Hello,

We run contract packing halls and need a collaborative robot cell that takes closed cartons from the end of a conveyor and stacks them on pallets. Lifting them by hand is wearing our people out. We plan to put in 400 cells a year. We run them ourselves and pay for every repair, so our own fitters must be able to reach and change what fails. Price matters, but this is a middle-class machine, not the cheapest.

Cartons weigh up to 20 kg, and the smallest are 400 × 300 × 200 mm. The cell serves two pallets of 1,200 × 1,000 × 140 mm, one on each side, so that one can be changed while the other fills. Hand trucks push the pallets in from the operator's end. Stacks go up to 2.1 m, pallet included. We need eight cartons a minute.

People walk past all day and we don't want a fence, so ISO 10218 and ISO/TS 15066 apply. A power cut must not drop a carton. The halls are dry but full of cardboard dust, and moving machinery has to reach IP54.

We shift cells between lines every few weeks. Without pallets, the cell should cover no more than 2.2 × 1.7 m of floor and weigh no more than 430 kg. It must lift on our stackers, whose forks are 150 × 50 mm at 440 mm centres and enter from the side. It has to stand without holes drilled in the floor.

Each line has a single-phase 230 V, 16 A socket, from which the cell may draw 3.3 kW, and air at 6 bar, up to 350 L/min through a 12 mm tube.

Please tell us what you'd propose.

Regards

---

**What the far corner of the pallet asks**

The hardest carton is the smallest one in the far corner. With the pallets as close to the machine as I can put them, its middle is 1,337 mm from the robot's vertical axis. It must be set down on the bare pallet, with its top at 340 mm, and on a finished stack, with its top at 2,100 mm plus about 100 mm to clear its neighbours.

A gantry could do this, but it would have to span both pallets, 2.84 m, and the floor limit is 1.7 m. A parallelogram arm saves the wrist drive, but its rods close like scissors beside people. I choose a plain jointed arm with five axes: base, shoulder, elbow, a wrist that keeps the tool plumb, and a tool axis that turns the carton. A level carton needs no sixth.

The links are 885 and 740 mm. The cups hang 349 mm under the wrist, and the tool axis lies 189 mm to the side of the base axis. On a fixed column the best shoulder height is midway, about 1,620 mm. The straight arm then reaches 1,346 mm at top and bottom, 9 mm more than the carton's middle. That isn't enough, because the cups sit 95 mm off the tool axis, which puts the axis at up to 1,370 mm beside the carton and 1,428 mm on its far side. So the arm stands on a lift with 500 mm of stroke. The shoulder moves from 1,388 to 1,888 mm, and the reach becomes 1,497 mm at the top. On the bottom layer the shoulder stops at 100° from upright, which leaves 1,384 mm, so there the gripper's axis must lie beside the carton or on its near side.

**Twenty millimetres beside the stack**

A full stack stands higher than the shoulder, which turns next to it. The shoulder's cap sweeps a radius of 402 mm. Guide rails 420 mm from the middle keep each pallet's edge clear of it: at 422 mm, as drawn, 20 mm is left, and 18 mm with the pallet against the rail. Cartons may therefore not overhang the pallet on that side. The rails' rear ends turn in to catch a pallet that comes askew, and a stop at the front sets its depth.

Between the pallets I get a cabinet 350 mm wide and 1,330 mm long, with the console at the operator's end. The column and mast stand towards its front, with the electrics behind them.

**Torque at the joints**

With the arm level and the tool plumb, the shoulder holds about 9.81 × (20 × 1.72 + 5.5 × 1.75 + 5 × 1.63 + 11 × 1.24 + 28 × 0.4) ≈ 760 Nm, from carton, gripper, hand, forearm and upper arm. With the tool held out level as well, the carton's middle lies at 2.07 m and the sum is about 830 Nm. A size 32 strain-wave gear is good for 280 Nm, so the shoulder takes size 45: 810 Nm rated and 1,140 peak. Its 7 Nm motor gives 7 × 161 × 0.75 = 845 Nm through the 160:1 gear, so the gear sets the rating. With the tool plumb, only about 380 Nm is left for acceleration at full reach, and the controller has to limit it there.

The base carries no weight about its axis and uses the same frame at 120:1. The elbow has a size 32 gear. A level forearm with the tool plumb and the gripper pointing outward asks about 285 Nm, just over its rated 280, and a tool held out level asks more than that, though less than the 450 Nm peak. Wrist and tool share one size 25 cartridge, rated 130 Nm.

Each joint is a cartridge: frameless motor, power-off brake, and gear with its own crossed roller bearing. It slides into the housing from the output end, so a fitter can change it as a unit. The read head for the motor's and the output's encoder and the drive board sit behind it, under a cap.

The housings are sand cast in A356. At 400 to 800 of each a year, patterns are cheap and the branches can be hollow. Seal seat, gear seat and motor throat are bored in one clamping. The forearm root has 11 mm webs on a 5 mm wall; those junctions freeze last and need risers or chills. The caps are moulded in PC-ABS. The links are drawn 6061 tubes, 130 × 3 and 100 × 2 mm, bonded and pinned to turned collars. Bending in both is about 20 MPa (760 Nm / 37,100 mm³ and 285 Nm / 14,800 mm³).

**The lift**

Column, arm and carton come to about 152 kg, or 1,500 N. A belt on a 60 mm pulley would need 45 Nm and a gearbox, and would drop the arm if it broke. A 32 × 5 ball screw needs 1,500 × 0.005 / (2π × 0.9) = 1.3 Nm, and the servo gives 2.4. At 3,000 rpm it lifts at 250 mm/s, and its 3.2 Nm brake holds the load.

With the arm stretched forward, the four guide blocks take about 760 + 152 × 9.81 × 0.211 ≈ 1,075 Nm, since the weight hangs 211 mm ahead of the screw. Over their 215 mm spacing that is 2.5 kN each, light work for size 25, whose dynamic rating is about 20 kN. The mast is two 60 × 80 × 8 tubes with a web, and its rail seats are milled after welding, since welding would pull them out of line.

**Base and cabinet**

The base is laser-cut S235 plate under a 5 mm deck, welded round two fork tubes. They are 192 × 72 mm inside, at 440 mm centres, with the cell's mass centre between them. The feet have rubber pads, and slots in case someone does want anchors. With the arm stretched sideways the common centre of mass moves 77 kg·m / 444 kg = 0.17 m, and the feet reach 0.27 m. The cabinet is 2 mm folded aluminium sheet, which needs no tooling at this volume and weighs 23 kg, where steel would weigh 68. A baffle closes the roof to 3 mm along the sides of the moving column and cable chain.

**Holding the carton**

Twenty 54 mm bellows cups cover 300 × 294 mm, so the smallest carton just closes them all, with 3 mm to spare at its long edges, or none with the gripper turned a quarter; a cup that misses is shut by its own check valve. At half a bar they pull 20 × 2,290 mm² × 0.05 MPa = 2.3 kN against 200 N of weight, which leaves plenty for leaky cardboard. The plate is cut to a skeleton, because every kilogram there costs the shoulder 17 Nm.

Two ejectors use 280 L/min. Their valves are open without current, so the vacuum stays on in a power cut. If the air fails suddenly, a 7 L receiver falling from 6 to 3 bar gives 21 L, at least 4.5 s, to set the carton down. After that, non-return flaps shut the vacuum in.

**Cables, assembly and repair**

Power, control and air go through an enclosed chain to a docking connector under the arm's foot. The wires run on through the hollow joints; the air goes outside in one hose, which limits the tool to half a turn each way.

Assembly starts with the base, then mast, lift and column, then the backplate with its electrics, and the receiver. The cabinet shell is lowered over them. The arm is set on two dowels and joined from the foot outward; its caps go on once the wires are in, and the gripper comes last. For repair, four M12 screws free the whole arm with its harness. It weighs about 70 kg, so that takes a hoist. Two doors and two side panels open the cabinet.

**Check against the brief**

- Payload of 20 kg: standing still with the tool plumb, the shoulder bears 760 of its 810 Nm, but that is without the hose, air tubes and cables on the arm. Their weight has to be worked out before I call this met: 3 kg at the wrist would use up nearly all the rest. The elbow is 2% over its rating with a level forearm and the gripper pointing outward, so it may hold that only briefly, and the controller must see to it. A level tool at full reach takes both joints over their ratings, though not their peaks; with a full carton the controller must bar it. Acceleration is limited near full reach.
- Both pallets to 2.1 m: met for reach, but on the bottom layer not with the gripper's axis on the far side (1,384 mm against 1,370 needed beside the carton). Clearance in each stacking pattern is to be tested. I still have to ask you for the conveyor's height and place, to check the reach there.
- Eight a minute: missed until safety scanners are fitted. Without them the arm keeps to 250 mm/s, and a 2 m path alone takes 8 s, where a carton may take 7.5 s. At least two must therefore come with every cell, since one can't see past both stacks, which adds to its price. There is a socket for the first; their places and the second one's input have to be worked out. Whether the cell then keeps pace, and passers-by and pallet changes leave the fields clear for long enough, is to be tested.
- No fence: not shown yet. Speed, position and force are monitored on two channels, but the force limit of 140 N is above what ISO/TS 15066 allows where a person is clamped: 110 N on the belly, 65 N on the face. It must come down, or the arm be kept from clamping anyone there. The risk assessment to ISO 10218 has to be made, and contact forces are to be tested, also at the 18 mm between shoulder and stack, which can trap a hand.
- Power cut: missed if it stops the compressor too, since the braked arm can't set the carton down before the flaps leak; a battery, still to be sized, must let it do so. While there is air, the open valves keep the vacuum on; holding time on real cartons is to be tested.
- IP54: to be tested for the arm, which has seals and gaskets at every joint. Missed for the lift: its cabinet has 3 mm gaps in the roof, open cable holes in the deck and no gaskets at doors and side panels, and only the fan's air keeps dust out. Rubber lips must wipe column and chain, the holes, doors and panels must be sealed, and the fan's air then needs a filtered outlet.
- Floor: met, 1,972 × 1,488 mm of the 2,200 × 1,700 allowed.
- Mass: met only without cables, air tubes, hose, scanners, battery and the lift's seals. My estimate is 424 kg without any of these, mostly in the steel base and mast. With a steel cabinet, 45 kg heavier, and a 6 mm deck, 8 kg heavier, it would be 477 kg, 11% over. Whether cables, tubes, hose, scanners, battery and seals together keep within the 6 kg that are left has to be worked out.
- Forks: met for size. The tubes' middles lie 270 and 710 mm behind the cabinet's front, and the mass centre, with the arm as drawn, about 465 mm, so the front fork carries (710 − 465) / 440 = 56%. With the tubes 220 mm farther back the mass centre would lie 25 mm ahead of the front one's middle, and that fork would carry everything. The guide rails' arms stand clear of the tubes, and the cables cross above them. Lifting is to be tested.
- No drilling: met against tipping at rest; tipping at full speed and creep on a smooth floor are to be tested. The two-channel monitor holds the stretched arm to a speed, set by the tipping test, from which even an emergency stop can't tip the cell, which may cost cycle time.
- Mains: met, (2,000 + 750 + 100) W / 0.9 = 3.2 kW, with the arm's supply at its full 2,000 W, of which the controller shares 1,900 W among the motors. The scanners and the battery's charger must manage with the 0.1 kW that is left.
- Air: met, 280 of 350 L/min.
- Repair by your fitters: access is there; times are to be tested.
- Price: not costed; that has to be done before release.

The model that follows doesn't yet have the scanners, the battery, or the lift's seals and filtered outlet. I won't release it until all of them are settled.

design.py (build123d, millimetres) builds the pieces and their assembly, and ends with product, the parts list, where each made piece names the folder of its shop programs. Part 1 of 5:

FILE: design.py
"""Collaborative palletizing cell: a five-axis arm on a lifting column, in a control cabinet on a steel base."""

import functools
import math
from collections import defaultdict, namedtuple

from build123d import *


class Sizes:
    """A group of named sizes."""

    def __init__(self, **sizes):
        self.__dict__.update(sizes)


# ---------------------------------------------------------------- sizes: general
EDGE = 0.5  # lead-in chamfer of turned pieces
SLIP = 0.1  # a spigot's play in a milled bore
FINE = 0.06  # the same in a turned one
TIGHT = 0.015  # interference of a bearing on its ground seat
THIN_TIGHT = 0.006  # the same of a thin-section bearing
GRIP = 0.04  # interference of a hub that carries torque
BOND = 0.1  # play of a bonded seat
SNUG = 0.02  # play of a pilot that centres a bearing or a gear
PIN_PLAY = 0.05  # of a dowel in the piece that comes off it
PITCH = {3: 0.5, 4: 0.7, 5: 0.8, 6: 1, 8: 1.25, 10: 1.5, 12: 1.75, 16: 2}
CLEARANCE = {3: 3.4, 4: 4.5, 5: 5.5, 6: 6.6, 8: 9, 10: 11, 12: 13.5, 16: 17.5}
CAP_HEAD = {3: 5.5, 4: 7, 5: 8.5, 6: 10, 8: 13, 10: 16, 12: 18}  # ISO 4762
KEY = {3: 2.5, 4: 3, 5: 4, 6: 5, 8: 6, 10: 8, 12: 10}
CLINCH_HOLE = 5.4  # for an M4 clinch nut
SUNK_HEAD = 2.24  # ISO 10642, times the thread
BUTTON_HEAD = 1.9  # ISO 7380, times the thread

# ---------------------------------------------------------------- sizes: arm
BASE_AXIS_Y = 405
MOUNT_Z = 1194  # top of the column, lift down
UPPER_ARM = 885
FOREARM = 740
BASE_ANGLE = 10.5
SHOULDER_ANGLE = 29.5
FOREARM_DROP = 50.5
GRIPPER_ANGLE = -13
SEAM = 1  # turning gap between two links

# The mouth of a branch: the next piece's spigot enters it, and radial screws under a rubber band draw the two walls together.
# A pin takes the first screw's place and enters a notch: it clocks the joint and is its zero mark
Socket = namedtuple("Socket", "d bore depth band screw length count pin pin_length")
BASE_SOCKET = Socket(188, 170, 20, 19, 6, 20, 24, 6, 16)
ROOT_SOCKET = Socket(168, 144, 17, 16, 5, 20, 16, 6, 16)
ELBOW_SOCKET = Socket(150, 128, 17, 16, 5, 20, 16, 6, 16)
WRIST_SOCKET = Socket(104, 88, 15, 14, 4, 16, 12, 4, 12)
TOOL_SOCKET = Socket(116, 98, 15, 14, 4, 16, 12, 4, 12)
BAND_T, BAND_STRETCH = 2, 2  # a band is stretched by so much in diameter

Bearing = namedtuple("Bearing", "name bore d width grams")
B6805, B6806 = Bearing("6805", 25, 37, 7, 21), Bearing("6806", 30, 42, 7, 26)
B6907, B6908, B6909 = Bearing("6907", 35, 55, 10, 75), Bearing("6908", 40, 62, 12, 112), Bearing("6909", 45, 68, 12, 132)
B6702, B6704 = Bearing("6702", 15, 21, 4, 3.5), Bearing("6704", 20, 27, 4, 6)
Seal = namedtuple("Seal", "bore d width")

# Drive boards; each plug or terminal is (radius, angle) on the board, and each riser the angle at which a lead comes up from the branch
BOARD_T, CARRIER_T, STANDOFF = 1.6, 5, 6
PLUG_H = 11  # a mated signal plug, or a terminal with its angled ring lug
LARGE_BOARD = Sizes(
    name="large", d=120, hole=22, circle=108, screw=4, post=10, notch_r=41, notch_w=22, dowel=(5, 55), phase_pitch=11, heat_pad=(30, 34),
    plugs=dict(branch_plus=(49, 284), branch_minus=(49, 302), branch_bus=(47, 328), shaft_plus=(49, 100), shaft_minus=(36, 106), wrist_plus=(49, 140), shaft_bus=(47, 262), motor=(39, 180), brake=(50, 24), encoder=(26, 50)),
    risers=dict(plus=286, minus=300, bus=326))
SMALL_BOARD = Sizes(
    name="small", d=98, hole=16, circle=82, screw=3, post=7, notch_r=30, notch_w=16, dowel=(4, 50), phase_pitch=11, heat_pad=(26, 34),
    plugs=dict(branch_plus=(38, 288), branch_minus=(38, 310), branch_bus=(40, 336), shaft_plus=(39, 98), shaft_minus=(26, 106), shaft_bus=(40, 263), motor=(29, 180), brake=(41, 24), encoder=(18, 50)),
    risers=dict(plus=288, minus=312, bus=300))
HEAT_PAD_T = 7
NOTCH_ANGLE = 60  # where the motor's, the brake's and the encoder's leads come up
DOWEL_ANGLE = 105  # two long dowels in the motor's rear plate centre the carrier

# Inside every joint
BEARING_LIP = 3
WINDING_GAP = 6
END_TURNS = 7
PLATE_SPIGOT = 4
SPRING_ROOM, SPRING_T, SPRING_PRESS = 2, 0.5, 0.3
SPLINE_SCREWS = 16
GEAR_PILOT = 2  # the casing enters the flexspline, and the retainer the casing
TIE_LENGTH, CASING_PIN = 20, (4, 10)  # two M3 keep the gear on its motor, and a dowel clocks both in the housing
SET_SCREW = (3, 5)
LIP_PRESS = 0.3  # a seal's lip is drawn so far into its track
TUBE_FLANGE_T, TUBE_FLANGE_SEAT, TUBE_KEY = 5, 4, (3, 8)  # the output tube's flange lies in a seat; three M3 hold it and a dowel keys it
BRAKE_SCREW_LENGTH = 25
THROAT_PLAY = 1.5  # round the motor's casing, in the housing's bored throat
ROOT_BOSS = Sizes(t=11, foot=10, knee=52, land=8)  # under the forearm root's cap
RETAINER_T = 6
SHAFT_SEAL_W = 4
PILOT = 3  # output flange over the circular spline
RING_H = 10
HEAD_T = 5
CAST_STOCK, CAST_RADIUS = 3, 3
GASKET_T = 3
GASKET_SQUEEZE = 1
CAP_DRAFT = 1.5


def joint_size(**sizes):
    """One size of joint. Its stations are depths behind the housing's output face."""
    j = Sizes(**sizes)
    j.gear_rear = j.gear_at + j.gear_length
    j.ring_at = j.gear_rear - j.ring_length
    j.shoulder = j.gear_rear + j.casing_flange
    j.bearing_rear = j.gear_rear + j.front_bearing.width
    j.stator_at = j.bearing_rear + BEARING_LIP + WINDING_GAP
    j.casing_end = j.stator_at + j.stator_length + PLATE_SPIGOT + 4
    j.plate_at = j.casing_end - PLATE_SPIGOT
    j.plate_back = j.plate_at + j.rear_bearing.width + SPRING_ROOM + BEARING_LIP
    j.carrier_at = j.plate_back + j.pillar
    j.code_at = j.carrier_at - HEAD_T - 1 - RING_H
    j.board_at = j.carrier_at + CARRIER_T + STANDOFF
    j.tube_end = j.carrier_at + j.tube_bearing.width + 0.5
    j.well_at = j.board_at + BOARD_T + j.cap_pillar
    j.tube_at, j.tube_d = j.gear_at - TUBE_FLANGE_SEAT, j.tube_seal.bore
    j.throat_d, j.throat_end = j.casing_d + 2 * THROAT_PLAY, j.shoulder + j.shoulder_w
    j.brake_seats = j.plate_back + j.brake_length - j.small_screw - 0.5  # the brake's screws are sunk, clear of the code ring
    j.cam_at = j.gear_at + 3
    j.plate_circle = (j.casing_d + j.stator_d) / 2
    return j


SIZE_40 = joint_size(
    name="40", barrel_d=206, neck_d=196, taper=48, front=106, rim=88, top=162, slant=12, cap_edge=13, dish_d=164, dish=3, cap_wall=3, wall=7, blend=8, clock=60,
    gear=45, gear_d=190, gear_at=14, gear_length=58, ring_length=33, spline_d=152, cup_d=114, cam_w=24, gear_grams=6900,
    gear_circle=178, spline_circle=136, gear_screw=6, gear_screws=18, ring_screw_length=55, spline_screw_length=25,
    seal=Seal(170, 190, 10), socket=BASE_SOCKET, recess_d=150, floor=13, tube_flange_d=44, tube_circle=32, tube_screw_length=14,
    casing_d=132, casing_flange=8, shoulder_w=16, stator_d=115, stator_length=58, rotor_d=66, motor="7 Nm 1750 W, 0.17 Nm/A", motor_grams=1950,
    front_bearing=B6909, rear_bearing=B6908, retainer_d=92, retainer_circle=80, shaft_seal_d=55, small_screw=4,
    cam_seat=42, collar_d=52, rotor_seat=48, brake_seat=37, code_seat=35, shaft_bore=25, tube_seal=Seal(22, 28, 4), tube_wall=2, tube_bearing=B6704, hub_d=32,
    brake_d=88, brake_length=22, brake="7 Nm, 48 V 16 W", brake_grams=750, code_d=62, lead_r=50, lead_hole=10, pillar=40, cap_pillar=33, board=LARGE_BOARD, power_d=4, bus_d=5, lead_d=3.4)
SIZE_32 = joint_size(
    name="32", barrel_d=180, neck_d=168, taper=40, front=100, rim=76, top=142, slant=9, cap_edge=13, dish_d=140, dish=3, cap_wall=3, wall=5, blend=10, clock=60,
    gear=32, gear_d=142, gear_at=13, gear_length=44, ring_length=26, spline_d=110, cup_d=83, cam_w=18, gear_grams=3100,
    gear_circle=132, spline_circle=100, gear_screw=5, gear_screws=12, ring_screw_length=45, spline_screw_length=20,
    seal=Seal(130, 150, 10), socket=ROOT_SOCKET, recess_d=120, floor=11, tube_flange_d=44, tube_circle=32, tube_screw_length=12,
    casing_d=118, casing_flange=7, shoulder_w=18, stator_d=100, stator_length=46, rotor_d=58, motor="3.4 Nm 1000 W, 0.145 Nm/A", motor_grams=1100,
    front_bearing=B6908, rear_bearing=B6907, retainer_d=79, retainer_circle=71, shaft_seal_d=50, small_screw=3,
    cam_seat=37, collar_d=46, rotor_seat=42, brake_seat=32, code_seat=30, shaft_bore=25, tube_seal=Seal(22, 28, 4), tube_wall=2, tube_bearing=B6704, hub_d=32,
    brake_d=76, brake_length=22, brake="3.7 Nm, 48 V 12 W", brake_grams=500, code_d=62, lead_r=43.5, lead_hole=9, pillar=40, cap_pillar=37, board=LARGE_BOARD, power_d=4, bus_d=5, lead_d=2.8)
SIZE_25 = joint_size(
    name="25", barrel_d=126, neck_d=119, taper=26, front=80, rim=57, top=120, slant=12, cap_edge=8, dish_d=102, dish=2, cap_wall=2.5, wall=4.5, blend=7, clock=0,
    gear=25, gear_d=110, gear_at=11, gear_length=37, ring_length=23, spline_d=85, cup_d=63, cam_w=14, gear_grams=1400,
    gear_circle=102, spline_circle=77, gear_screw=4, gear_screws=12, ring_screw_length=40, spline_screw_length=16,
    seal=Seal(92, 112, 8), socket=TOOL_SOCKET, recess_d=85, floor=8, tube_flange_d=34, tube_circle=26, tube_screw_length=8,
    casing_d=89, casing_flange=6, shoulder_w=17, stator_d=76, stator_length=38, rotor_d=43, motor="1.9 Nm 600 W, 0.135 Nm/A", motor_grams=560,
    front_bearing=B6806, rear_bearing=B6805, retainer_d=59, retainer_circle=51, shaft_seal_d=37, small_screw=3,
    cam_seat=27, collar_d=35, rotor_seat=31, brake_seat=24, code_seat=22, shaft_bore=18, tube_seal=Seal(16, 22, 3), tube_wall=2, tube_bearing=B6702, hub_d=25,
    brake_d=58, brake_length=20, brake="2 Nm, 48 V 9 W", brake_grams=260, code_d=42, lead_r=33.5, lead_hole=6.5, pillar=38, cap_pillar=21, board=SMALL_BOARD, power_d=2.2, bus_d=4, lead_d=2)

# Castings: the joint's size, the branch's mouth and how far it stands from the barrel's axis
Housing = namedtuple("Housing", "size socket reach")
BASE_HOUSING = Housing(SIZE_40, BASE_SOCKET, 123)
ELBOW_HOUSING = Housing(SIZE_32, ELBOW_SOCKET, 110)
WRIST_HOUSING = Housing(SIZE_25, WRIST_SOCKET, 79)
TOOL_HOUSING = Housing(SIZE_25, TOOL_SOCKET, 79)

# Link tubes, and the collars that are bonded into them
Tube = namedtuple("Tube", "d wall")
UPPER_TUBE, FORE_TUBE = Tube(130, 3), Tube(100, 2)
Collar = namedtuple("Collar", "socket tube flange_d flange_t cone_d cone")
SHOULDER_COLLAR = Collar(BASE_SOCKET, UPPER_TUBE, 190, 8, 160, 16)
ELBOW_COLLAR = Collar(ELBOW_SOCKET, UPPER_TUBE, 148, 5, 140, 6)
FOREARM_COLLAR = Collar(ELBOW_SOCKET, FORE_TUBE, 138, 5, 120, 10)
WRIST_COLLAR = Collar(WRIST_SOCKET, FORE_TUBE, 104, 3, 104, 4)
COLLAR_LAP = 45
COLLAR_WALL = 4
TUBE_BOND = 0.4  # play for the epoxy; the tubes are drawn over a mandrel, their bores within 0.2
LINK_PIN, LINK_PIN_ANGLE = (6, 8), 100  # two flush dowels clock each collar in its tube, and back the bond up
UPPER_TUBE_AT = BASE_HOUSING.reach + SHOULDER_COLLAR.flange_t + SHOULDER_COLLAR.cone
UPPER_TUBE_LENGTH = UPPER_ARM - UPPER_TUBE_AT - ELBOW_HOUSING.reach - ELBOW_COLLAR.flange_t - ELBOW_COLLAR.cone
FORE_TUBE_AT = ELBOW_HOUSING.reach + FOREARM_COLLAR.flange_t + FOREARM_COLLAR.cone
FORE_TUBE_LENGTH = FOREARM - FORE_TUBE_AT - WRIST_HOUSING.reach - WRIST_COLLAR.flange_t - WRIST_COLLAR.cone

FOOT_W, FOOT_T, FOOT_H, FOOT_CORNER = 200, 20, 87, 12
FOOT_BOLTS, FOOT_DOWELS = 160, (86, 60)  # four M12 on a square, two dowels
FOOT_ROOM_D, FOOT_FLOOR, FOOT_WAY_D, MOUNT_WAY_D = 154, 10, 110, 70
FOOT_GLAND_Z = 46
# The plug in the foot docks on the socket in the mount once the foot's dowels have entered. It stands no lower than the foot
DOCK = Sizes(w=60, d=34, corner=4, flange=4, tail=12, nose=14, hood=3, top=34, socket_w=100, socket_screws=86, plug_w=140, plug_screws=124, elbow=10)
# Each air tube: its diameter, its x in the docking connector, and its x and z in the hose's fitting
AirLine = namedtuple("AirLine", "d dock gland")
REAR_FEED, FRONT_FEED, BLOW_OFF, VACUUM_LINE = AirLine(8, -24, (-4.3, 0)), AirLine(8, 24, (4.3, 0)), AirLine(6, -11, (0, 6.2)), AirLine(4, 11, (0, -6))
AIR_LINES = (REAR_FEED, FRONT_FEED, BLOW_OFF, VACUUM_LINE)

# Tool flange to ISO 9409-1-63-4-M6
FLANGE_D, FLANGE_LENGTH, FLANGE_CIRCLE, FLANGE_PILOT, FLANGE_DOWEL = 100, 26, 63, 40, 6
EXTENSION_LENGTH = 186
EXTENSION_TUBE = Tube(45, 4)
EXTENSION_FLANGE_D, EXTENSION_FLANGE_T, EXTENSION_SEAT, EXTENSION_PILOT = 80, 20, 10, 4
GRIPPER_SCREWS, GRIPPER_DOWEL_X = (18, 60), -27  # the screws go in from below, between the cups

# Gripper: a skeleton plate under a thin lid; the tool axis stands near one end
GRIPPER_W, GRIPPER_NOSE, GRIPPER_TAIL, GRIPPER_T, GRIPPER_CORNER = 300, 415, 55, 10, 8
GRIPPER_LENGTH = GRIPPER_NOSE + GRIPPER_TAIL
GRIPPER_MID = (GRIPPER_TAIL - GRIPPER_NOSE) / 2
GRIPPER_RIM, GRIPPER_RIB, GRIPPER_SPINE, WINDOW_R = 14, 20, 10, 6
CHANNEL_W, CHANNEL_DEPTH = 12, 4  # vacuum channels in the ribs
LID_T = 1.5
CUP_D, CUP_H, CUP_PITCH, CUP_COUNT, CUP_THREAD = 54, 44, (82, 60), (4, 5), 6
CUPS_MID = GRIPPER_TAIL - CUP_PITCH[1] * CUP_COUNT[1] / 2
EJECTOR_SIZE, EJECTOR_YS, EJECTOR_SCREWS = (56, 150, 38), (-125, -280), 134
EJECTOR_PORT_AT, EJECTOR_FEED_AT, EJECTOR_GAUGE_AT, EJECTOR_BLOW_AT = 50, -40, 20, 45  # along an ejector
HOSE_D = 48
HOSE_BRACKET = Sizes(t=4, w=80, h=96, x=194, end=232, y=-245, hole=33, screws=28)
HOLDER_OFFSET = 38  # hose's middle over the tube's skin
UPPER_CLAMPS, FORE_CLAMPS = (300, 650), (186, 545)  # along each link
UPPER_HOSE_ANGLE = 25  # round the upper arm, from behind it toward the forearm's side

# ---------------------------------------------------------------- sizes: base
DECK_Z, DECK_T, DECK_W, DECK_Y = 160, 5, 610, (-345, 1375)
FRAME_Z, FRAME_W, FRAME_INSET = 20, 586, 8  # the frame's lower edge and width; its ends lie under the deck's
SIDE_T, END_T = 8, 10
FRAME_TOP = DECK_Z - DECK_T
FRAME_Y = (DECK_Y[0] + FRAME_INSET, DECK_Y[1] - FRAME_INSET)
FORK_YS, FORK_W, FORK_H, FORK_WALL, FORK_Z, FORK_LENGTH = (270, 710), 200, 80, 4, 70, 690  # the mass centre lies between them
PAD_T, PAD_Y = 15, (440, 760)  # under the mast
DECK_WAYS, WAY_D = ((60, 800), (-135, 235), (40, -75)), 50  # the cables pass under the mast
AIR_WAYS = ((135, 235), (-98, 805))  # and so do the air receiver's tubes
BRACKET = Sizes(t=10, w=110, h=146, toe=134, x=215, screws=(60, 60), screw_z=92, anchor=18, corner=10, pad=3, pad_length=106)
LOCATOR = Sizes(t=5, w=110, h=80, y=-245, top=125, tip=744, plate=(176, 120, 12), screws=(146, 70), foot=690, sensor=504)
LEVELLER_D, LEVELLER_H = 80, 145
# A guide rail keeps each stack outside the 402 that the shoulder's cap sweeps. Like the locators, the rails come off for shipping
GUIDE = Sizes(x=420, t=8, h=50, y=(-186, 1367), flare=130, flare_angle=25)
GUIDE_ARM = Sizes(t=4, z=(64, 150), foot=44, screw_y=26, screw_zs=(76, 98), ys=(-60, 410, 850, 1120))  # clear of the fork tubes
END_HOLES = (36, (32, 62, 122, 142))  # spare M5 beside each end's cable hole
PALLET = Sizes(w=1000, length=1200, h=140, deck=35, x=-GUIDE.x - 502, y=418, leg=(120, 170), mesh=96, rib=24)

# ---------------------------------------------------------------- sizes: lift
STROKE, OVERTRAVEL = 500, 10  # the buffers stand so far beyond each end of the working stroke
COLUMN_W, COLUMN_D, COLUMN_WALL, COLUMN_Z, MOUNT_T = 200, 250, 5, 305, 19
SKIM = 1  # milled off the seats of rails, blocks, nut and arm
SEAT_CUTTER = 50  # it leaves the seats' ends round
COLUMN_WAY_Z, COLUMN_WAY_D = 1140, 40
CARRIAGE_W, CARRIAGE_T, CARRIAGE_Z, CARRIAGE_RIDGE = 320, 14, (240, 565), (350, 465)
CARRIAGE_HOLES = (260, 60)  # four beside the column, which hold the weldment on the mill's riser blocks
CARRIAGE_Y = BASE_AXIS_Y + COLUMN_D / 2
RAIL = Sizes(x=130, w=23, h=22, z=245, length=830, pitch=60, count=14, sink=9)  # ISO 12090 size 25
SLIDER = Sizes(w=48, h=40, length=84, screws=35, thread=8, zs=(300, 515))
POST_W, POST_D, POST_WALL, MAST_TOP = 60, 80, 8, 1080
RAIL_Y = CARRIAGE_Y + CARRIAGE_T + SLIDER.h
WEB_Y, WEB_T, WEB_W = RAIL_Y - SKIM + POST_D, 10, 300
WEB_WINDOW, WEB_SEAT_W = 180, 120  # the servo comes out through the window
WEB_HOLES = (160, (330, 600, 870))  # they hold the welded mast on the mill's fixture plate
GREASE_X, GREASE_HOLE, CLAMP_HOLE = 12, 24, 30  # through the web, to the nut's nipple and the coupling's screw
SOLE_T, SOLE_W, SOLE_Y = 20, 320, (455, 745)
SOLE_Z = DECK_Z + SOLE_T
SOLE_SCREWS = [(x, y) for x in (-135, -80, 80, 135) for y in (480, 720)]
SCREW_D, SCREW_LEAD, SCREW_END_D, SCREW_OFFSET = 32, 5, 25, 48
SCREW_Y = WEB_Y + SKIM - SCREW_OFFSET
WEB_SHIM = 1  # under the floating block: half of a peel shim, more or less as suits with the nut run down to it
FLOATING_SEAT = SKIM + WEB_SHIM  # milled into the web; both blocks have a centre height of 48
BLOCK_W, BLOCK_SCREWS, BLOCK_SEAT, BLOCK_DOWELS = 106, 85, 70, 48  # MBK25 and BF25
FLOATING_Z, FLOATING_L, FIXED_L = 183, 30, 42
FLOATING_SEAT_TOP = FLOATING_Z + FLOATING_L + 15
BUFFER_D, BUFFER_H = 50, 14  # inside the ring of the nut's screw heads, and 6 higher than they
NUT_D, NUT_L, NUT_FLANGE_D, NUT_FLANGE_T, NUT_FLATS, NUT_CIRCLE = 50, 52, 80, 12, 62, 65
NUT_Z = FLOATING_Z + FLOATING_L + BUFFER_H + OVERTRAVEL
SHELF_T, SHELF_W, SHELF_REACH, SHELF_SCREWS = 39, 90, 37, (60, 20)
SHELF_Z = NUT_Z + NUT_FLANGE_T
FIXED_Z = NUT_Z + NUT_L + STROKE + OVERTRAVEL + BUFFER_H
COUPLING_D, COUPLING_L = 55, 55
COUPLING_Z = FIXED_Z + FIXED_L + 16
MOTOR_FLANGE_T = 10
MOTOR_Z = COUPLING_Z + COUPLING_L + 2 + MOTOR_FLANGE_T
SERVO = Sizes(w=80, length=135, pilot=70, circle=90, shaft=19, shaft_length=35, flange=8)
# The nut shelf trips a switch so far before each buffer. From there the lift drive allows 25 mm/s, and brakes if it finds more: from full speed that takes 20.
LIMIT_X, LIMIT_EARLY = 32, 30
LIMIT_ZS = (SHELF_Z - OVERTRAVEL + LIMIT_EARLY, SHELF_Z + SHELF_T + STROKE + OVERTRAVEL - LIMIT_EARLY)
CHAIN = Sizes(x=82, t=36, w=76, y=168, wall=4, pitch=30, seam=0.6, pivot=12, top=1212, bend_z=500, bracket=(756, 786))
TROUGH = Sizes(t=2, play=1, lip=24, z=(420, 755))
BOX_Y, BOX_Z, BOX_LAP, GAUGE_AT, GAUGE_W = 80, (1160, 1250), 26, (-14, 1202), 30
BOX_LID_INSET, BOX_OPENING_LAP = 14, 28  # of the lid's screws, and of the lid over its opening
CHAIN_POST = Sizes(x=-CHAIN.x - CHAIN.t / 2 - TROUGH.play - TROUGH.t, t=5, foot=50, screws=44)

# ---------------------------------------------------------------- sizes: cabinet
SKIN = 2
CABINET_W, CABINET_L, ROOF_Z, CORNER = 350, 1330, 1110, 25
CONSOLE_Y, CONSOLE_ANGLE = 970, 28
PLINTH_T, PLINTH_OUT, PLINTH_IN = 3, 20, 9
FLOOR_Z = DECK_Z + PLINTH_T
PLINTH_SCREW_YS, PLINTH_REAR_XS = (64, 195, 235, 455, 500, 920, 1290), (-150, 150)
PANEL_Y, PANEL_SCREW_INSET, PANEL_SCREW_ZS, STRIP_W = (258, 520), 16, (292, 970), 50
ROOF_OPENING_W, ROOF_OPENING_Y = 216, (116, 538)
BAFFLE_LAP, BAFFLE_GAP = 26, 3  # under the opening
BAFFLE_SCREW_YS = (130, 245, 520)
RATING_PLATE = Sizes(w=84, h=48, t=0.5, x=0, z=985)
DOOR_Y, DOOR_Z, DOOR_MARGIN, DOOR_GAP, REBATE = 622, 196, 26, 2, (10, 12)
HINGE = Sizes(leaf=36, h=64, t=6, zs=(288, 625, 962), screws=38, screw_y=22)
LATCH = Sizes(y=1266, z=520, w=30, h=116, t=4, barrel=22, length=18, tongue=46, play=0.5)
STIFFENER = Sizes(w=40, h=18, length=660, ys=(760, 1130), z=560)
RECESS_W, RECESS_TOP, RECESS_D, RECESS_LIP = 250, 715, 95, 19
RECESS_SCREW_ZS, RECESS_SCREW_XS = (245, 435, 625), (-105, 0, 105)
SOCKETS = [(x, z) for z in (305, 252, 199) for x in (-60, 0, 60) if (x, z) != (0, 199)]
VALVES_AT, VALVES_SCREWS, REGULATOR_AT, REGULATOR_SCREWS = (-20, 595), 124, (45, 432), 56
VALVE_PITCH, VALVES_INLET, COIL_WAY_Z = 36, 22, 700
RECESS_WAY_D, RECESS_WAYS = 16, ((RECESS_D - 36, REGULATOR_AT[1]), (RECESS_D - 26, VALVES_AT[1] - VALVES_INLET))  # (y, z) in the right wall, to and from the receiver
RECEIVER = Sizes(x=AIR_WAYS[1][0], y=945, d=130, wall=3, z=(230, 850), dome=45, skirt=100, t=4, screws=108, port=30, port_w=26, port_xs=(6, -6), port_zs=(320, 740))
SOCKET_NOSE, SENSOR_PLUG_L = 16, 50
SLIDE_VALVE_L, INLET_THREAD = 62, (16.66, 1.337)  # G3/8
SCREEN = Sizes(w=275, h=215, cutout=(256, 196), at=150, depth=42)
BUTTON_XS, BUTTON_ROW, BUTTON_HOLE = (112, 56, 0, -56), 345, 22.5
STOP_X, POWER_XS, POWER_Z = -116, (110, 35, -90), 830
LAMP_X, LAMP_Y, READY_Y = 82, 850, 935
VENT = Sizes(w=150, cutout=124, z=345, screws=136)
INLET_AT, PLUG_AT, PLUG_D = (-110, 225), (-10, 1440), 56
BACKPLATE = Sizes(x=-20, end=1256, top=820, flange=36, heel=280)
DIN_Z, DIN_Y = 740, (728, 1252)
STUD_H, STUD_Z, STUD_YS = 12, 900, (215, 320, 700)  # earth studs on hood, side panel and door
DECK_STUDS, REAR_STUD, COLUMN_STUD = ((-120, 1115), (-150, 180)), (-60, 560), (40, 292)
# name, what it is sold as, y of its middle, width, height, depth, grams
RAIL_DEVICES = [
    ("Terminal block", "feed-through and earth terminals 6 mm2, 12 ways, one with a 3 A fuse, rail clip", 769, 74, 60, 50, 260),
    ("Fieldbus coupler", "EtherCAT I/O coupler 24 V 3 W, 24 inputs, 16 outputs, rail clip", 842, 68, 100, 70, 280),
    ("Safety relay", "configurable safety relay 24 V 3 W, PL e: 20 inputs, 8 semiconductor and 4 delayed contact outputs, rail clip", 900, 45, 100, 112, 330),
    ("Brake relay", "safety contact module 24 V 2 W, two force-guided 6 A contacts in series, with feedback contact, rail clip", 935, 22.5, 100, 112, 170),
    ("Contactor", "DC contactor 48 V 65 A with mirror contact, coil 24 V 4 W, rail clip", 972, 45, 86, 96, 520),
    ("Contactor", "DC contactor 48 V 65 A with mirror contact, coil 24 V 4 W, rail clip", 1019, 45, 86, 96, 520),
    ("Precharge relay", "force-guided relay 60 V DC 6 A with feedback contact, coil 24 V 1 W, rail clip", 1052, 17.5, 86, 80, 90),
    ("Control supply", "power supply 230 V to 24 V 10 A, rail clip", 1098, 63, 124, 112, 1000),
    ("Mains filter", "mains filter 230 V 20 A, rail clip", 1159, 50, 100, 76, 520),
    ("Circuit breaker", "two-pole circuit breaker 230 V 16 A, rail clip", 1208, 36, 84, 72, 230),
    ("DC breaker", "DC circuit breaker 60 V 40 A, rail clip", 1238, 18, 84, 72, 120)]
# the same, with the z of its middle
PLATE_DEVICES = [
    ("Controller", "fanless motion controller 24 V 30 W, EtherCAT master, CAN FD", 850, 200, 130, 100, 2100, 520),
    ("Motion monitor", "two-channel safety controller 24 V 6 W, PL d: monitors position, speed and torque of six axes by CAN FD and FSoE, two safe outputs", 1015, 60, 130, 100, 650, 520),
    ("Lift drive", "servo drive 230 V 750 W, EtherCAT with FSoE, safe torque off, safely limited speed and torque, brake chopper, brake output, limit inputs", 1090, 60, 150, 150, 1300, 520),
    ("Drive supply", "power supply 230 V to 48 V 42 A, 2000 W, with fan, latching off on overload", 1096, 295, 127, 41, 1950, 280),
    ("Brake shunt", "shunt regulator 48 V, clipping at 54 V, with 200 W resistor", 800, 130, 110, 90, 1100, 290),
    ("Precharge resistor", "aluminium-clad resistor 10 ohm 50 W with thermal fuse", 905, 30, 70, 16, 60, 290),
    ("Lift resistor", "aluminium-clad braking resistor 50 ohm 200 W with thermal switch", 1186, 40, 165, 20, 320, 520)]


# ---------------------------------------------------------------- features
UP, DOWN = Vector(0, 0, 1), Vector(0, 0, -1)
RIGHT, LEFT = Vector(1, 0, 0), Vector(-1, 0, 0)
BACK, FRONT = Vector(0, 1, 0), Vector(0, -1, 0)
ON_Z0 = (Align.CENTER, Align.CENTER, Align.MIN)
Bore = namedtuple("Bore", "at along d depth tap tap_depth pitch countersink ream flat", defaults=(0, 0, 0, 0, False, False))


def polar(r, angle, z=0):
    return Vector(r * math.cos(math.radians(angle)), r * math.sin(math.radians(angle)), z)


def circle_of(d, count, z=0, start=0):
    return [polar(d / 2, start + 360 * k / count, z) for k in range(count)]


def grid_of(xs, ys, z=0):
    return [Vector(x, y, z) for x in xs for y in ys]


def both(size, middle=0):
    """Two places, size apart."""
    return middle - size / 2, middle + size / 2


def row(pitch, count, middle=0):
    return [middle + pitch * (k - (count - 1) / 2) for k in range(count)]


def plain(points, along, d, depth, ream=False, flat=False):
    return [Bore(Vector(p), Vector(along), d, depth, ream=ream, flat=flat) for p in points]


def clear(points, along, screw, wall):
    """Clearance holes through a wall."""
    return plain(points, along, CLEARANCE[screw], wall + 0.5)


def tapped(points, along, screw, depth, through=False, pitch=None):
    """Tapped holes: blind with depth of thread, or through a wall of that depth."""
    pitch = pitch or PITCH[screw]
    thread = depth + 2 * pitch * through
    return [Bore(Vector(p), Vector(along), round(screw - pitch + 0.01, 1), thread + 2 * pitch, screw, thread, pitch) for p in points]


def bore_shape(hole):
    r, mouth = hole.d / 2, max(hole.countersink, hole.tap, hole.d) / 2
    outline = [(0, -0.01), (mouth, -0.01)]
    if hole.countersink:
        outline += [(r, mouth - r)]
    if hole.tap:
        outline += [(mouth, hole.tap_depth), (r, hole.tap_depth)]
    outline += [(r, hole.depth), (0, hole.depth + (0 if hole.flat else 0.6 * r))]
    return Solid.revolve(section(outline, 0), 360, Axis.Z).moved(Plane(hole.at, z_dir=hole.along).location)


def drilled(builder, *patterns):
    """Last feature of a piece: cuts its holes, and keeps their list and the undrilled blank with it."""
    blank, holes = builder.part, [hole for pattern in patterns for hole in pattern]
    for pattern in patterns:
        add([bore_shape(hole) for hole in pattern], mode=Mode.SUBTRACT)
    piece = builder.part
    piece.blank, piece.holes = blank, holes
    return piece


def broken(points, edge=EDGE):
    """A closed outline with its square outside corners chamfered."""
    corners = [Vector(p) for p, after in zip(points, points[1:] + points[:1]) if p != after]
    turn = sum(a.cross(b).Z for a, b in zip(corners, corners[1:] + corners[:1]))
    outline = []
    for before, corner, after in zip(corners[-1:] + corners[:-1], corners, corners[1:] + corners[:1]):
        a, b = before - corner, after - corner
        if edge and corner.X > 0 and b.cross(a).Z * turn > 0 and abs(a.normalized().dot(b.normalized())) < 0.01:
            size = min(edge, 0.45 * a.length, 0.45 * b.length)
            outline += [corner + a.normalized() * size, corner + b.normalized() * size]
        else:
            outline.append(corner)
    return [(p.X, p.Y) for p in outline]


def section(points, edge=EDGE):
    """Half section through (radius, z) points, to be revolved about Z."""
    return Face(Wire.make_polygon([(r, 0, z) for r, z in broken(points, edge)]))


def steps(start, *lands):
    """One side of a half section: from z = start, a (diameter, end) for each land."""
    points = []
    for d, end in lands:
        points += [(d / 2, start), (d / 2, end)]
        start = end
    return points


def turned(start, outside, inside):
    """Half section of a stepped round piece. An outside step of about a chamfer's height is all chamfer."""
    skin = steps(start, *outside)
    for k in range(1, len(skin) - 1, 2):
        (before, z), (after, _) = skin[k:k + 2]
        if abs(after - before) < 1.2 * EDGE:
            skin[k + (after > before)] = (max(before, after), z + after - before)
    return section(skin + steps(start, *inside)[::-1])


def ring(bore, d, start, end, edge=EDGE):
    return section([(bore / 2, start), (d / 2, start), (d / 2, end), (bore / 2, end)], edge)


def folded(plane, points, t, radius=None):
    """Section of a bent sheet, t thick, whose middle runs through the points; the inside radius is t unless given."""
    middle = Wire.make_polygon([Vector(p) for p in points], close=False)
    corners = [v for v in middle.vertices() if any((Vector(v) - Vector(p)).length < 1e-6 for p in points[1:-1])]
    middle = middle.fillet_2d((radius or t) + t / 2, corners)
    edges = []
    for edge in middle.edges():
        across = [(edge @ u, (edge % u).cross(UP) * t / 2) for u in (0, 0.5, 1)]
        left, right = [p + n for p, n in across], [p - n for p, n in across]
        run = (lambda q: Edge.make_line(q[0], q[2])) if edge.geom_type == GeomType.LINE else (lambda q: Edge.make_three_point_arc(*q))
        edges += [run(left), run(right)]
    for end, toward in ((points[0], points[1]), (points[-1], points[-2])):
        n = (Vector(toward) - Vector(end)).normalized().cross(UP) * t / 2
        edges.append(Edge.make_line(Vector(end) + n, Vector(end) - n))
    face = Face(Wire(edges))
    return plane * (face if face.normal_at().Z > 0 else -face)


def block(x, y, z, mode=Mode.ADD):
    """A box between two values on each axis."""
    with Locations((min(x), min(y), min(z))):
        return Box(abs(x[1] - x[0]), abs(y[1] - y[0]), abs(z[1] - z[0]), align=Align.MIN, mode=mode)


def peg(points, along, d, length, mode=Mode.ADD):
    """Cylinders that rise from the points."""
    with Locations(*[Plane(p, z_dir=along).location for p in points]):
        return Cylinder(d / 2, length, align=ON_Z0, mode=mode)


def thread(points, along, d, length, male=False, pitch=None):
    """The threads of a bought piece."""
    return [{"male": male, "d": d, "pitch": pitch or PITCH[d], "from": Vector(p), "to": Vector(p) + Vector(along) * length} for p in points]


def with_threads(builder, *threads):
    piece = builder.part
    piece.threads = [one for group in threads for one in group]
    return piece


# ---------------------------------------------------------------- standard parts
@functools.cache
def make_screw(standard, d, length):
    tip = [(d / 2, min(0.1 * d, 0.6) - length), (d / 2 - min(0.1 * d, 0.6), -length), (0, -length)]
    head, key, top = {
        "ISO4762": ([(0, d), (CAP_HEAD[d] / 2 - 0.1 * d, d), (CAP_HEAD[d] / 2, 0.9 * d), (CAP_HEAD[d] / 2, 0), (d / 2, 0)], KEY[d], d),
        "ISO7380": ([(0, 0.55 * d), (0.4 * d, 0.55 * d), (0.8 * d, 0.25 * d), (BUTTON_HEAD * d / 2 - 0.08 * d * (d > 5), 0), (d / 2, 0)], 0.62 * d, 0.55 * d),
        "ISO10642": ([(0, 0), (SUNK_HEAD * d / 2, 0), (d / 2, (1 - SUNK_HEAD) * d / 2)], 0.62 * d, 0),
    }[standard]
    with BuildPart() as screw:
        revolve(section(head + tip, 0), Axis.Z)
        with BuildSketch(Plane.XY.offset(top)):
            RegularPolygon(key / 2, 6, major_radius=False)
        extrude(amount=-0.4 * d, mode=Mode.SUBTRACT)
    return screw.part


@functools.cache
def make_dowel(d, length):
    with BuildPart() as dowel:
        revolve(ring(0, d, 0, length, 0.6), Axis.Z)
    return dowel.part


@functools.cache
def make_set_screw(d, length):
    """ISO 4026; its top is at z = 0."""
    with BuildPart() as screw:
        revolve(ring(0, d, -length, 0, 0.4), Axis.Z)
        with BuildSketch():
            RegularPolygon(d / 4, 6, major_radius=False)
        extrude(amount=-0.4 * length, mode=Mode.SUBTRACT)
    return screw.part


@functools.cache
def make_clinch_nut():
    """M4; its shank lies in the sheet, under z = 0."""
    with BuildPart() as nut:
        revolve(section([(2, -0.9), *steps(-0.9, (CLINCH_HOLE, 0), (7.9, 2)), (2, 2)], 0), Axis.Z)
    return nut.part


@functools.cache
def make_pillar(d, length, stud, across):
    """Hexagon spacer with a stud below and a tapped hole above."""
    depth = min(length - 0.5, 3 * d)
    with BuildPart() as pillar:
        with BuildSketch():
            RegularPolygon(across / 2, 6, major_radius=False)
        extrude(amount=length)
        peg([(0, 0, 0)], DOWN, d, stud)
        peg([(0, 0, length)], DOWN, d, depth, Mode.SUBTRACT)
    return with_threads(pillar, thread([(0, 0, 0)], DOWN, d, stud, male=True), thread([(0, 0, length)], DOWN, d, depth))


def race_depth(bearing):
    return 1.6 if bearing.d - bearing.bore > 10 else 0.6


@functools.cache
def make_inner_ring(bearing):
    land, (start, end) = bearing.bore + 0.3 * (bearing.d - bearing.bore), both(bearing.width / 3, bearing.width / 2)
    with BuildPart() as inner:
        revolve(section(steps(0, (land, start), (land - race_depth(bearing), end), (land, bearing.width)) + [(bearing.bore / 2, bearing.width), (bearing.bore / 2, 0)], EDGE), Axis.Z)
    return inner.part


@functools.cache
def make_outer_ring(bearing):
    """With the balls and the seals."""
    race, w = 0.3 * (bearing.d - bearing.bore), bearing.width
    land, (start, end) = bearing.bore + race + 0.1, both(w / 3 - 0.1, w / 2)
    with BuildPart() as outer:
        revolve(turned(0, [(bearing.d, w)], [(bearing.d - race, 0.6), (land, start), (land - race_depth(bearing), end), (land, w - 0.6), (bearing.d - race, w)]), Axis.Z)
    return outer.part


@functools.cache
def make_lip_seal(seal):
    """Drawn free: its lip is smaller than the shaft, and its rubber case larger than the bore."""
    inner, outer, w = seal.bore / 2 - LIP_PRESS, seal.d / 2 + 0.1, seal.width
    t = 0.25 * (outer - inner)
    with BuildPart() as lip:
        revolve(section([(outer, 0), (outer, w), (outer - t, w), (outer - t, 0.3 * w), (inner + 1.5 * t, 0.3 * w), (inner + 1.5 * t, 0.9 * w), (inner, 0.9 * w), (inner, 0.6 * w), (inner + t, 0)]), Axis.Z)
    return lip.part


# ---------------------------------------------------------------- sockets
def socket_screws(socket):
    """Each radial screw's place on the band's seat, and the way that its head faces. The mouth is at z = 0, and opens to +z."""
    ways = circle_of(2, socket.count)[1:]
    return [(way * (socket.d / 2 - BAND_T) + DOWN * socket.band / 2, way) for way in ways]


def head_sink(socket):
    """How far a head lies under the band's round seat."""
    return round((SUNK_HEAD * socket.screw / 2) ** 2 / (socket.d - 2 * BAND_T) + 0.15, 1)


def notch_size(socket):
    """Width and depth of the notch that takes the spigot's pin."""
    return socket.pin + PIN_PLAY, (socket.band + socket.pin) / 2 + 1


def cut_socket(socket, mouth):
    """Bore, band seat and notch of a mouth; gives its countersunk holes."""
    r = socket.bore / 2
    revolve(mouth * section([(0, 1), (r + EDGE + 1, 1), (r, -EDGE), (r, -socket.depth), (0, -socket.depth)], 0), Axis(mouth.origin, mouth.z_dir), mode=Mode.SUBTRACT)
    revolve(mouth * ring(socket.d - 2 * BAND_T, socket.d + 24, -socket.band, 1, 0), Axis(mouth.origin, mouth.z_dir), mode=Mode.SUBTRACT)
    width, depth = notch_size(socket)
    with Locations(mouth.location * Pos(r - 1, 0, -depth)):
        Box(socket.d / 2 - r + 1, width, depth + 1, align=(Align.MIN, Align.CENTER, Align.MIN), mode=Mode.SUBTRACT)
    wall, countersink = (socket.d - socket.bore) / 2, SUNK_HEAD * socket.screw + 2 * head_sink(socket)
    return [Bore(mouth.from_local_coords(p), mouth.origin - mouth.from_local_coords(way), CLEARANCE[socket.screw], wall, countersink=countersink) for p, way in socket_screws(socket)]


def spigot_holes(socket, mouth_z, bore):
    """The pin's hole and the radial threads of a spigot that hangs under mouth_z."""
    wall, level = (socket.bore - bore) / 2, UP * (mouth_z - socket.band / 2)
    threads = [tapped([way * socket.bore / 2 + level], -way, socket.screw, wall, through=True)[0] for way in circle_of(2, socket.count)[1:]]
    return plain([RIGHT * socket.bore / 2 + level], LEFT, socket.pin, wall + 2, ream=True) + threads


@functools.cache
def make_band(socket):
    """Its bore is drawn free, and its outside as stretched."""
    with BuildPart() as band:
        revolve(ring(socket.d - 2 * BAND_T - BAND_STRETCH, socket.d, -socket.band + 0.5, -0.2, 0), Axis.Z)
    return band.part


# ---------------------------------------------------------------- housings and caps
def rim_plane(j, lift=0):
    """Where the cap meets the barrel: highest on the branch's side."""
    return Plane((0, 0, j.rim), x_dir=(math.cos(math.radians(j.slant)), 0, math.sin(math.radians(j.slant))), z_dir=(-math.sin(math.radians(j.slant)), 0, math.cos(math.radians(j.slant)))).offset(lift)


def branch_mouth(housing):
    return Plane((housing.reach, 0, 0), x_dir=UP, z_dir=RIGHT)


def housing_skin(housing, stock=0):
    """Barrel along Z with its output end down, and the branch along X."""
    j = housing.size
    r, neck = j.barrel_d / 2, j.neck_d / 2
    with BuildPart() as skin:
        with BuildSketch(Plane.XZ.rotated((0, 0, 180))):
            with BuildLine():
                TangentArc((r, j.taper - j.front), (neck, -j.front), tangent=(0, -1))
                Polyline(*[(neck, -j.front)] * bool(stock), (neck, -j.front - stock), (0, -j.front - stock), (0, j.top), (r, j.top), (r, j.taper - j.front))
            make_face()
        revolve(axis=Axis.Z)
        with BuildSketch(Plane.YZ):
            Circle(housing.socket.d / 2)
        extrude(amount=housing.reach + stock)
        fillet(skin.edges().filter_by(GeomType.BSPLINE), j.blend)
        split(bisect_by=rim_plane(j, stock), keep=Keep.BOTTOM)
    return skin.part


def housing_room(housing, root=False, past=1):
    """What the sand core leaves. The branch opens into the barrel behind the gear's seat"""
    j = housing.size
    r, start = j.barrel_d / 2 - j.wall, -j.front - past
    if root:
        mouth, seat_end = j.socket.bore / 2 - CAST_STOCK, j.socket.depth + 6 - j.front
        outline = [(mouth, start), (mouth, seat_end), (r, j.taper - j.front)]
    else:
        mouth, throat, seat_end = j.gear_d / 2 - CAST_STOCK, j.throat_d / 2 - CAST_STOCK, j.throat_end - j.front
        outline = [(mouth, start), (mouth, j.shoulder - j.front - CAST_STOCK - 1), (throat, j.shoulder - j.front - CAST_STOCK), (throat, seat_end), (r, seat_end + 3)]
    with BuildPart() as room:
        with BuildSketch(Plane.YZ):
            Circle(housing.socket.bore / 2 - CAST_STOCK)
        extrude(amount=housing.reach + past)
        if not root:
            peg([(0, 0, seat_end + 4)], DOWN, 2 * r + 6, j.front, Mode.SUBTRACT)
        half = section([(0, start), *outline, (r, j.top + past), (0, j.top + past)], 0)
        corners = [v for v in half.vertices() if v.X > 1 and start + 1 < v.Z < j.top]
        revolve(half.fillet_2d(CAST_RADIUS, corners).rotate(Axis.Z, 180), Axis.Z)
    return room.part


def gear_screws(j, z):
    return circle_of(j.gear_circle, j.gear_screws, z)


def tie_screws(j, z):
    return circle_of(j.gear_circle, 2, z, 180 / j.gear_screws)


def casing_pin(j, z, clock=0):
    return [polar(j.gear_circle / 2, clock + 360 / j.gear_screws * (j.gear_screws // 4 + 0.5), z)]


@functools.cache
def make_housing(housing):
    j = housing.size
    seal, seat = j.seal.d / 2, j.seal.width + 2
    with BuildPart() as casting:
        add(housing_skin(housing))
        add(housing_room(housing), mode=Mode.SUBTRACT)
        # seats of the lip seal and the gear, and the motor's throat, all bored in one clamping
        seats = [(0, -1), (seal + EDGE + 1, -1), (seal, EDGE), (seal, seat), *steps(seat, (j.gear_d, j.shoulder), (j.throat_d, j.throat_end + 2)), (0, j.throat_end + 2)]
        revolve(section([(r, z - j.front) for r, z in seats], 0), Axis.Z, mode=Mode.SUBTRACT)
        radial = cut_socket(housing.socket, branch_mouth(housing))
        return drilled(casting, tapped(gear_screws(j, j.shoulder - j.front), UP, j.gear_screw, j.shoulder_w + 3, through=True), radial,
                       plain(casing_pin(j, j.shoulder - j.front, j.clock), UP, CASING_PIN[0] + 2 * PIN_PLAY, CASING_PIN[1] / 2 + 2))


def root_webs(z):
    """Each boss's place, and its way to the wall."""
    return zip(cap_screws(SIZE_32, z), (BACK, LEFT, FRONT))

def root_bosses(stock=0):
    """A boss under each of the cap's wells. Its web runs to the wall under the rim, along or across the mould's parting"""
    j, b = SIZE_32, ROOT_BOSS
    top, middle, wall = j.well_at - j.front + stock, j.board.circle / 2, j.barrel_d / 2 - j.wall + 1
    with BuildPart() as bosses:
        for p, outward in root_webs(0):
            with BuildSketch(Plane.XY.offset(top)) as web:
                SlotCenterPoint(p + outward * (wall - middle), p, 3 * b.t)
                Circle(wall - 0.8, mode=Mode.SUBTRACT)
                SlotCenterPoint(p + outward * (wall - middle), p, b.t)
                corners = [v for v in web.vertices() if abs(math.hypot(v.X, v.Y) - wall + 0.8) < 0.01]
                fillet(sorted(corners, key=lambda v: (Vector(v.X, v.Y) - p).cross(outward).length)[:2], CAST_RADIUS + 1)
            extrude(amount=-top)
        outline = [(middle - b.land, b.knee), (wall, b.foot), (wall, b.knee), (wall - b.land, b.knee + b.land / 2), (middle + b.land, top - stock), (middle + b.land, top + 1), (middle - b.land, top + 1)]
        revolve(section(outline, 0).rotate(Axis.Z, 10), Axis.Z, mode=Mode.INTERSECT)
    return bosses.part


@functools.cache
def make_forearm_root():
    """The elbow's twin, without a drive: its neck takes the elbow's output flange, and its cap is screwed to three bosses."""
    j = SIZE_32
    with BuildPart() as casting:
        add(housing_skin(ELBOW_HOUSING))
        add(housing_room(ELBOW_HOUSING, root=True), mode=Mode.SUBTRACT)
        add(root_bosses())
        neck = cut_socket(ROOT_SOCKET, root_mouth())
        return drilled(casting, neck, cut_socket(ELBOW_SOCKET, branch_mouth(ELBOW_HOUSING)), tapped(cap_screws(j, j.well_at - j.front), DOWN, j.board.screw, 12))


def root_mouth():
    return Plane((0, 0, -SIZE_32.front), x_dir=RIGHT, z_dir=DOWN)


def cap_screws(j, z):
    return circle_of(j.board.circle, 3, z, j.clock)


def cap_form(j, inset):
    """The cap's outside, or with its wall as inset the room inside it: a drum with a round edge and a shallow dish."""
    low, top = j.rim - j.barrel_d / 4, j.top - inset
    r = lambda z: j.barrel_d / 2 + 0.6 - inset - (z - j.rim) * math.tan(math.radians(CAP_DRAFT))
    dish = j.dish_d / 2 + 0.4 * inset
    with BuildPart() as form:
        with BuildSketch(Plane.XZ.rotated((0, 0, 180))) as outline:
            Polygon((0, low), (r(low), low), (r(top), top), (dish, top), (dish - j.dish, top - j.dish), (0, top - j.dish), align=None)
            fillet(outline.vertices().group_by(Axis.Y)[-1].sort_by(Axis.X)[-1], j.cap_edge - inset)
        revolve(axis=Axis.Z)
    return form.part


def cap_wells(j):
    """The three screw wells: their bosses, and their hollows."""
    screw, floor = j.board.screw, j.well_at - j.front
    well, height = screw + 0.6, j.top - j.dish - floor
    boss = section([(0, 0), (well + 1.8, 0), (well + 2.1, height - 1), (0, height - 1)], 0)
    hollow = section([(0, -1), (CLEARANCE[screw] / 2, -1), (CLEARANCE[screw] / 2, 2.2), (well, 2.2), (well + 0.3, height + 1), (0, height + 1)], 0)
    return [[Solid.revolve(face, 360, Axis.Z).moved(Location(p)) for p in cap_screws(j, floor)] for face in (boss, hollow)]


@functools.cache
def make_cap(j):
    bosses, hollows = cap_wells(j)
    with BuildPart() as cap:
        add(cap_form(j, 0))
        add(cap_form(j, j.cap_wall), mode=Mode.SUBTRACT)
        split(bisect_by=rim_plane(j, GASKET_T - GASKET_SQUEEZE), keep=Keep.TOP)
        add(bosses)
        add(hollows, mode=Mode.SUBTRACT)
    return cap.part


@functools.cache
def make_cap_gasket(j):
    stretch, r = 1 / math.cos(math.radians(j.slant)), j.barrel_d / 2
    with BuildPart() as gasket:
        with BuildSketch():
            Ellipse(r * stretch, r)
            Ellipse((r - j.wall) * stretch, r - j.wall, mode=Mode.SUBTRACT)
        extrude(amount=GASKET_T)
    return gasket.part


# ---------------------------------------------------------------- inside a joint, made pieces
def plate_screws(j, z):
    return circle_of(j.plate_circle, 3, z, 30)


def brake_screws(j, z):
    return circle_of(j.brake_d - 2 * j.small_screw - 2, 3, z)


def head_screws(j, z):
    return circle_of(j.code_d + 2, 2, z, 110)


def head_pegs(j, z):
    return circle_of(j.code_d + 2, 2, z, 20)


def carrier_dowels(j, z):
    return circle_of(j.board.circle, 2, z, DOWEL_ANGLE)


def spline_screws(j, z):
    return circle_of(j.spline_circle, SPLINE_SCREWS, z, 180 / SPLINE_SCREWS)


def tube_screws(j, z):
    return circle_of(j.tube_circle, 3, z)


def tube_key(j, z):
    return [polar(j.tube_circle / 2, 180, z)]


@functools.cache
def make_motor_casing(j):
    """Its spigot centres the flexspline on the rotor's bearings."""
    start, lip_end, bearing = j.gear_rear - GEAR_PILOT, j.bearing_rear + BEARING_LIP, j.front_bearing
    with BuildPart() as casing:
        revolve(turned(start, [(j.spline_d + SLIP - SNUG, j.gear_rear), (j.gear_d - SLIP, j.shoulder), (j.casing_d, j.casing_end)],
                       [(bearing.d, j.bearing_rear), (bearing.d - 3.5, lip_end), (j.stator_d - 4, j.stator_at), (j.stator_d, j.casing_end)]), Axis.Z)
        return drilled(casing, clear(gear_screws(j, j.gear_rear), UP, j.gear_screw, j.casing_flange), tapped(tie_screws(j, j.gear_rear), UP, 3, j.casing_flange, through=True),
                       plain(casing_pin(j, j.gear_rear), UP, CASING_PIN[0], j.casing_flange + 2, ream=True),
                       tapped(circle_of(j.retainer_circle, 3, start), UP, j.small_screw, lip_end - start, through=True),
                       tapped(plate_screws(j, j.casing_end), DOWN, j.board.screw, 12))


@functools.cache
def make_retainer(j):
    """Its spigot enters the front bearing's seat and holds the outer ring; it carries the rotor shaft's seal."""
    start = j.gear_rear - RETAINER_T
    with BuildPart() as retainer:
        revolve(turned(start, [(j.retainer_d, j.gear_rear - GEAR_PILOT), (j.front_bearing.d - FINE, j.gear_rear)],
                       [(j.front_bearing.bore + 2, j.gear_rear - SHAFT_SEAL_W - 0.5), (j.shaft_seal_d, j.gear_rear)]), Axis.Z)
        return drilled(retainer, clear(circle_of(j.retainer_circle, 3, start), UP, j.small_screw, RETAINER_T - GEAR_PILOT))


@functools.cache
def make_rear_plate(j):
    bearing, thickness = j.rear_bearing, j.plate_back - j.plate_at
    with BuildPart() as plate:
        revolve(turned(j.plate_at, [(j.stator_d - FINE, j.casing_end), (j.casing_d, j.plate_back)],
                       [(bearing.d + 0.02, j.plate_back - BEARING_LIP), (bearing.bore + 5, j.plate_back)]), Axis.Z)
        return drilled(plate, clear(plate_screws(j, j.plate_back), DOWN, j.board.screw, thickness),
                       tapped(circle_of(j.board.circle, 3, j.plate_back), DOWN, j.board.screw, thickness, through=True),
                       tapped(brake_screws(j, j.plate_back), DOWN, j.small_screw, thickness, through=True),
                       plain([polar(j.lead_r, NOTCH_ANGLE, j.plate_back)], DOWN, j.lead_hole, thickness + 0.5),
                       plain(carrier_dowels(j, j.plate_back), DOWN, j.board.dowel[0], thickness + 2, ream=True))


def shaft_lands(j):
    """(diameter, end) of each land, from the wave generator's seat back."""
    return [(j.cam_seat + GRIP, j.cam_at + j.cam_w), (j.front_bearing.bore + TIGHT, j.bearing_rear), (j.collar_d, j.stator_at + END_TURNS),
            (j.rotor_seat - BOND, j.plate_at), (j.rear_bearing.bore + TIGHT, j.plate_back + 1), (j.brake_seat + GRIP, j.code_at), (j.code_seat - FINE / 2, j.code_at + RING_H / 2)]


@functools.cache
def make_rotor_shaft(j):
    with BuildPart() as shaft:
        revolve(turned(j.cam_at, shaft_lands(j), [(j.tube_seal.d, j.cam_at + j.tube_seal.width + EDGE), (j.shaft_bore, j.code_at + RING_H / 2)]), Axis.Z)
    return shaft.part


def flange_bore(j):
    """The cable way, the output tube's seat, and the pilot over the circular spline. Seat and spline's face are turned in one chucking."""
    return [(j.tube_d - 2 * j.tube_wall, j.tube_at), (j.tube_flange_d, j.gear_at), (j.spline_d + FINE, j.gear_at + PILOT)]


def flange_holes(j):
    """For the screws of the circular spline, and the screws and the key of the output tube."""
    wall = j.floor - TUBE_FLANGE_SEAT
    return clear(spline_screws(j, j.gear_at), DOWN, j.gear_screw, j.floor), clear(tube_screws(j, j.tube_at), DOWN, 3, wall), plain(tube_key(j, j.tube_at), DOWN, TUBE_KEY[0], wall + 2, ream=True)


@functools.cache
def make_output_flange(j):
    socket, floor = j.socket, j.gear_at - j.floor
    outside = [(socket.bore - FINE, 0)] * (socket.bore != j.seal.bore) + [(j.seal.bore - FINE, j.gear_at + PILOT)]
    with BuildPart() as flange:
        revolve(turned(-SEAM - socket.depth, outside, [(j.recess_d, floor), *flange_bore(j)]), Axis.Z)
        return drilled(flange, *flange_holes(j), spigot_holes(socket, -SEAM, j.recess_d))


def flange_screws(z):
    return circle_of(FLANGE_CIRCLE, 4, z, 45)


@functools.cache
def make_tool_flange():
    """ISO 9409-1-63-4-M6."""
    j, face = SIZE_25, -SEAM - FLANGE_LENGTH
    floor = j.gear_at - j.floor
    with BuildPart() as flange:
        revolve(turned(face, [(FLANGE_D, -SEAM), (j.seal.bore - SLIP, j.gear_at + PILOT)], [(FLANGE_PILOT, floor), *flange_bore(j)]), Axis.Z)
        return drilled(flange, plain(spline_screws(j, face), UP, CAP_HEAD[j.gear_screw] + 1, floor - face, flat=True), *flange_holes(j),
                       tapped(flange_screws(face), UP, 6, 15), plain([(FLANGE_CIRCLE / 2, 0, face)], UP, FLANGE_DOWEL, 9, ream=True))


def tube_lands(j):
    """(diameter, end) of the flange, the wheel's run-out, the seal's track, the plain tube and the seat of code ring and bearing."""
    back = j.tube_at + TUBE_FLANGE_T
    return [(j.tube_flange_d - SNUG, back), (j.tube_d + 2, back + 1.5), (j.tube_d - SLIP, j.cam_at + 10), (j.tube_d, j.code_at + RING_H / 2 + 1), (j.tube_bearing.bore + THIN_TIGHT, j.tube_end)]


@functools.cache
def make_output_tube(j):
    """Carries the output's code ring beside a bearing in the carrier, and shields the cables from the rotor. Its flange's face and rim are ground true to the bearing's seat."""
    with BuildPart() as tube:
        revolve(turned(j.tube_at, tube_lands(j), [(j.tube_d - 2 * j.tube_wall, j.tube_end)]), Axis.Z)
        return drilled(tube, tapped(tube_screws(j, j.tube_at), UP, 3, TUBE_FLANGE_T, through=True), plain(tube_key(j, j.tube_at), UP, TUBE_KEY[0] + SNUG, TUBE_FLANGE_T + 2, ream=True))


def board_outline(board):
    with BuildSketch(mode=Mode.PRIVATE) as outline:
        Circle(board.d / 2)
        Circle(board.hole / 2, mode=Mode.SUBTRACT)
        with Locations(Rot(0, 0, NOTCH_ANGLE) * Pos(board.notch_r + board.d / 4, 0)):
            RectangleRounded(board.d / 2, board.notch_w, 3, mode=Mode.SUBTRACT)
    return outline.sketch


@functools.cache
def make_carrier(j):
    """Holds the output tube's bearing and the read head on the motor's axis, and takes the drive board's heat."""
    t = CARRIER_T
    with BuildPart() as carrier:
        extrude(board_outline(j.board), t)
        peg([(0, 0, 0)], UP, j.tube_bearing.d + SNUG, t, Mode.SUBTRACT)
        return drilled(carrier, clear(circle_of(j.board.circle, 3, t), DOWN, j.board.screw, t), clear(head_screws(j, t), DOWN, 3, t), plain(head_pegs(j, t), DOWN, 3, t + 2, ream=True),
                       plain(carrier_dowels(j, t), DOWN, j.board.dowel[0] + SNUG, t + 2, ream=True))


@functools.cache
def make_drive_board(board):
    with BuildPart() as laminate:
        extrude(board_outline(board), BOARD_T)
        peg(circle_of(board.circle, 3), UP, board.screw + 0.3 - 0.1 * (board.screw < 4), BOARD_T, Mode.SUBTRACT)
    return laminate.part


# ---------------------------------------------------------------- inside a joint, bought pieces
@functools.cache
def make_flexspline(j):
    """Hat-shaped flexspline with the outer ring of the crossed roller bearing."""
    outer, inner, cup, brim = j.gear_d / 2 - FINE / 2, (j.spline_d + SLIP) / 2, j.cup_d / 2, j.gear_rear - GEAR_PILOT - 1
    with BuildPart() as hat:
        revolve(section([(outer, j.ring_at), (outer, j.gear_rear), (inner, j.gear_rear), (inner, brim), (cup, brim), (cup, j.gear_at + 2),
                         (cup + 1, j.gear_at + 2), (cup + 1, brim - 1), (inner, brim - 1), (inner, j.ring_at)]), Axis.Z)
        peg(gear_screws(j, j.ring_at), UP, CLEARANCE[j.gear_screw], j.ring_length, Mode.SUBTRACT)
        peg(tie_screws(j, j.ring_at), UP, CLEARANCE[3], j.ring_length, Mode.SUBTRACT)
        peg(tie_screws(j, j.shoulder - 1 - TIE_LENGTH), DOWN, CAP_HEAD[3] + 0.5, j.ring_length, Mode.SUBTRACT)
    return hat.part


@functools.cache
def make_circular_spline(j):
    """With the inner ring of the crossed roller bearing."""
    depth, end = j.spline_screw_length - j.floor + 4, j.gear_rear - GEAR_PILOT - 2.1
    with BuildPart() as spline:
        revolve(turned(j.gear_at, [(j.spline_d, end)], [(j.cup_d + 2.2, j.cam_at + j.cam_w), (j.cup_d + 5, end)]), Axis.Z)
        peg(spline_screws(j, j.gear_at), UP, j.gear_screw, depth, Mode.SUBTRACT)
    return with_threads(spline, thread(spline_screws(j, j.gear_at), UP, j.gear_screw, depth))
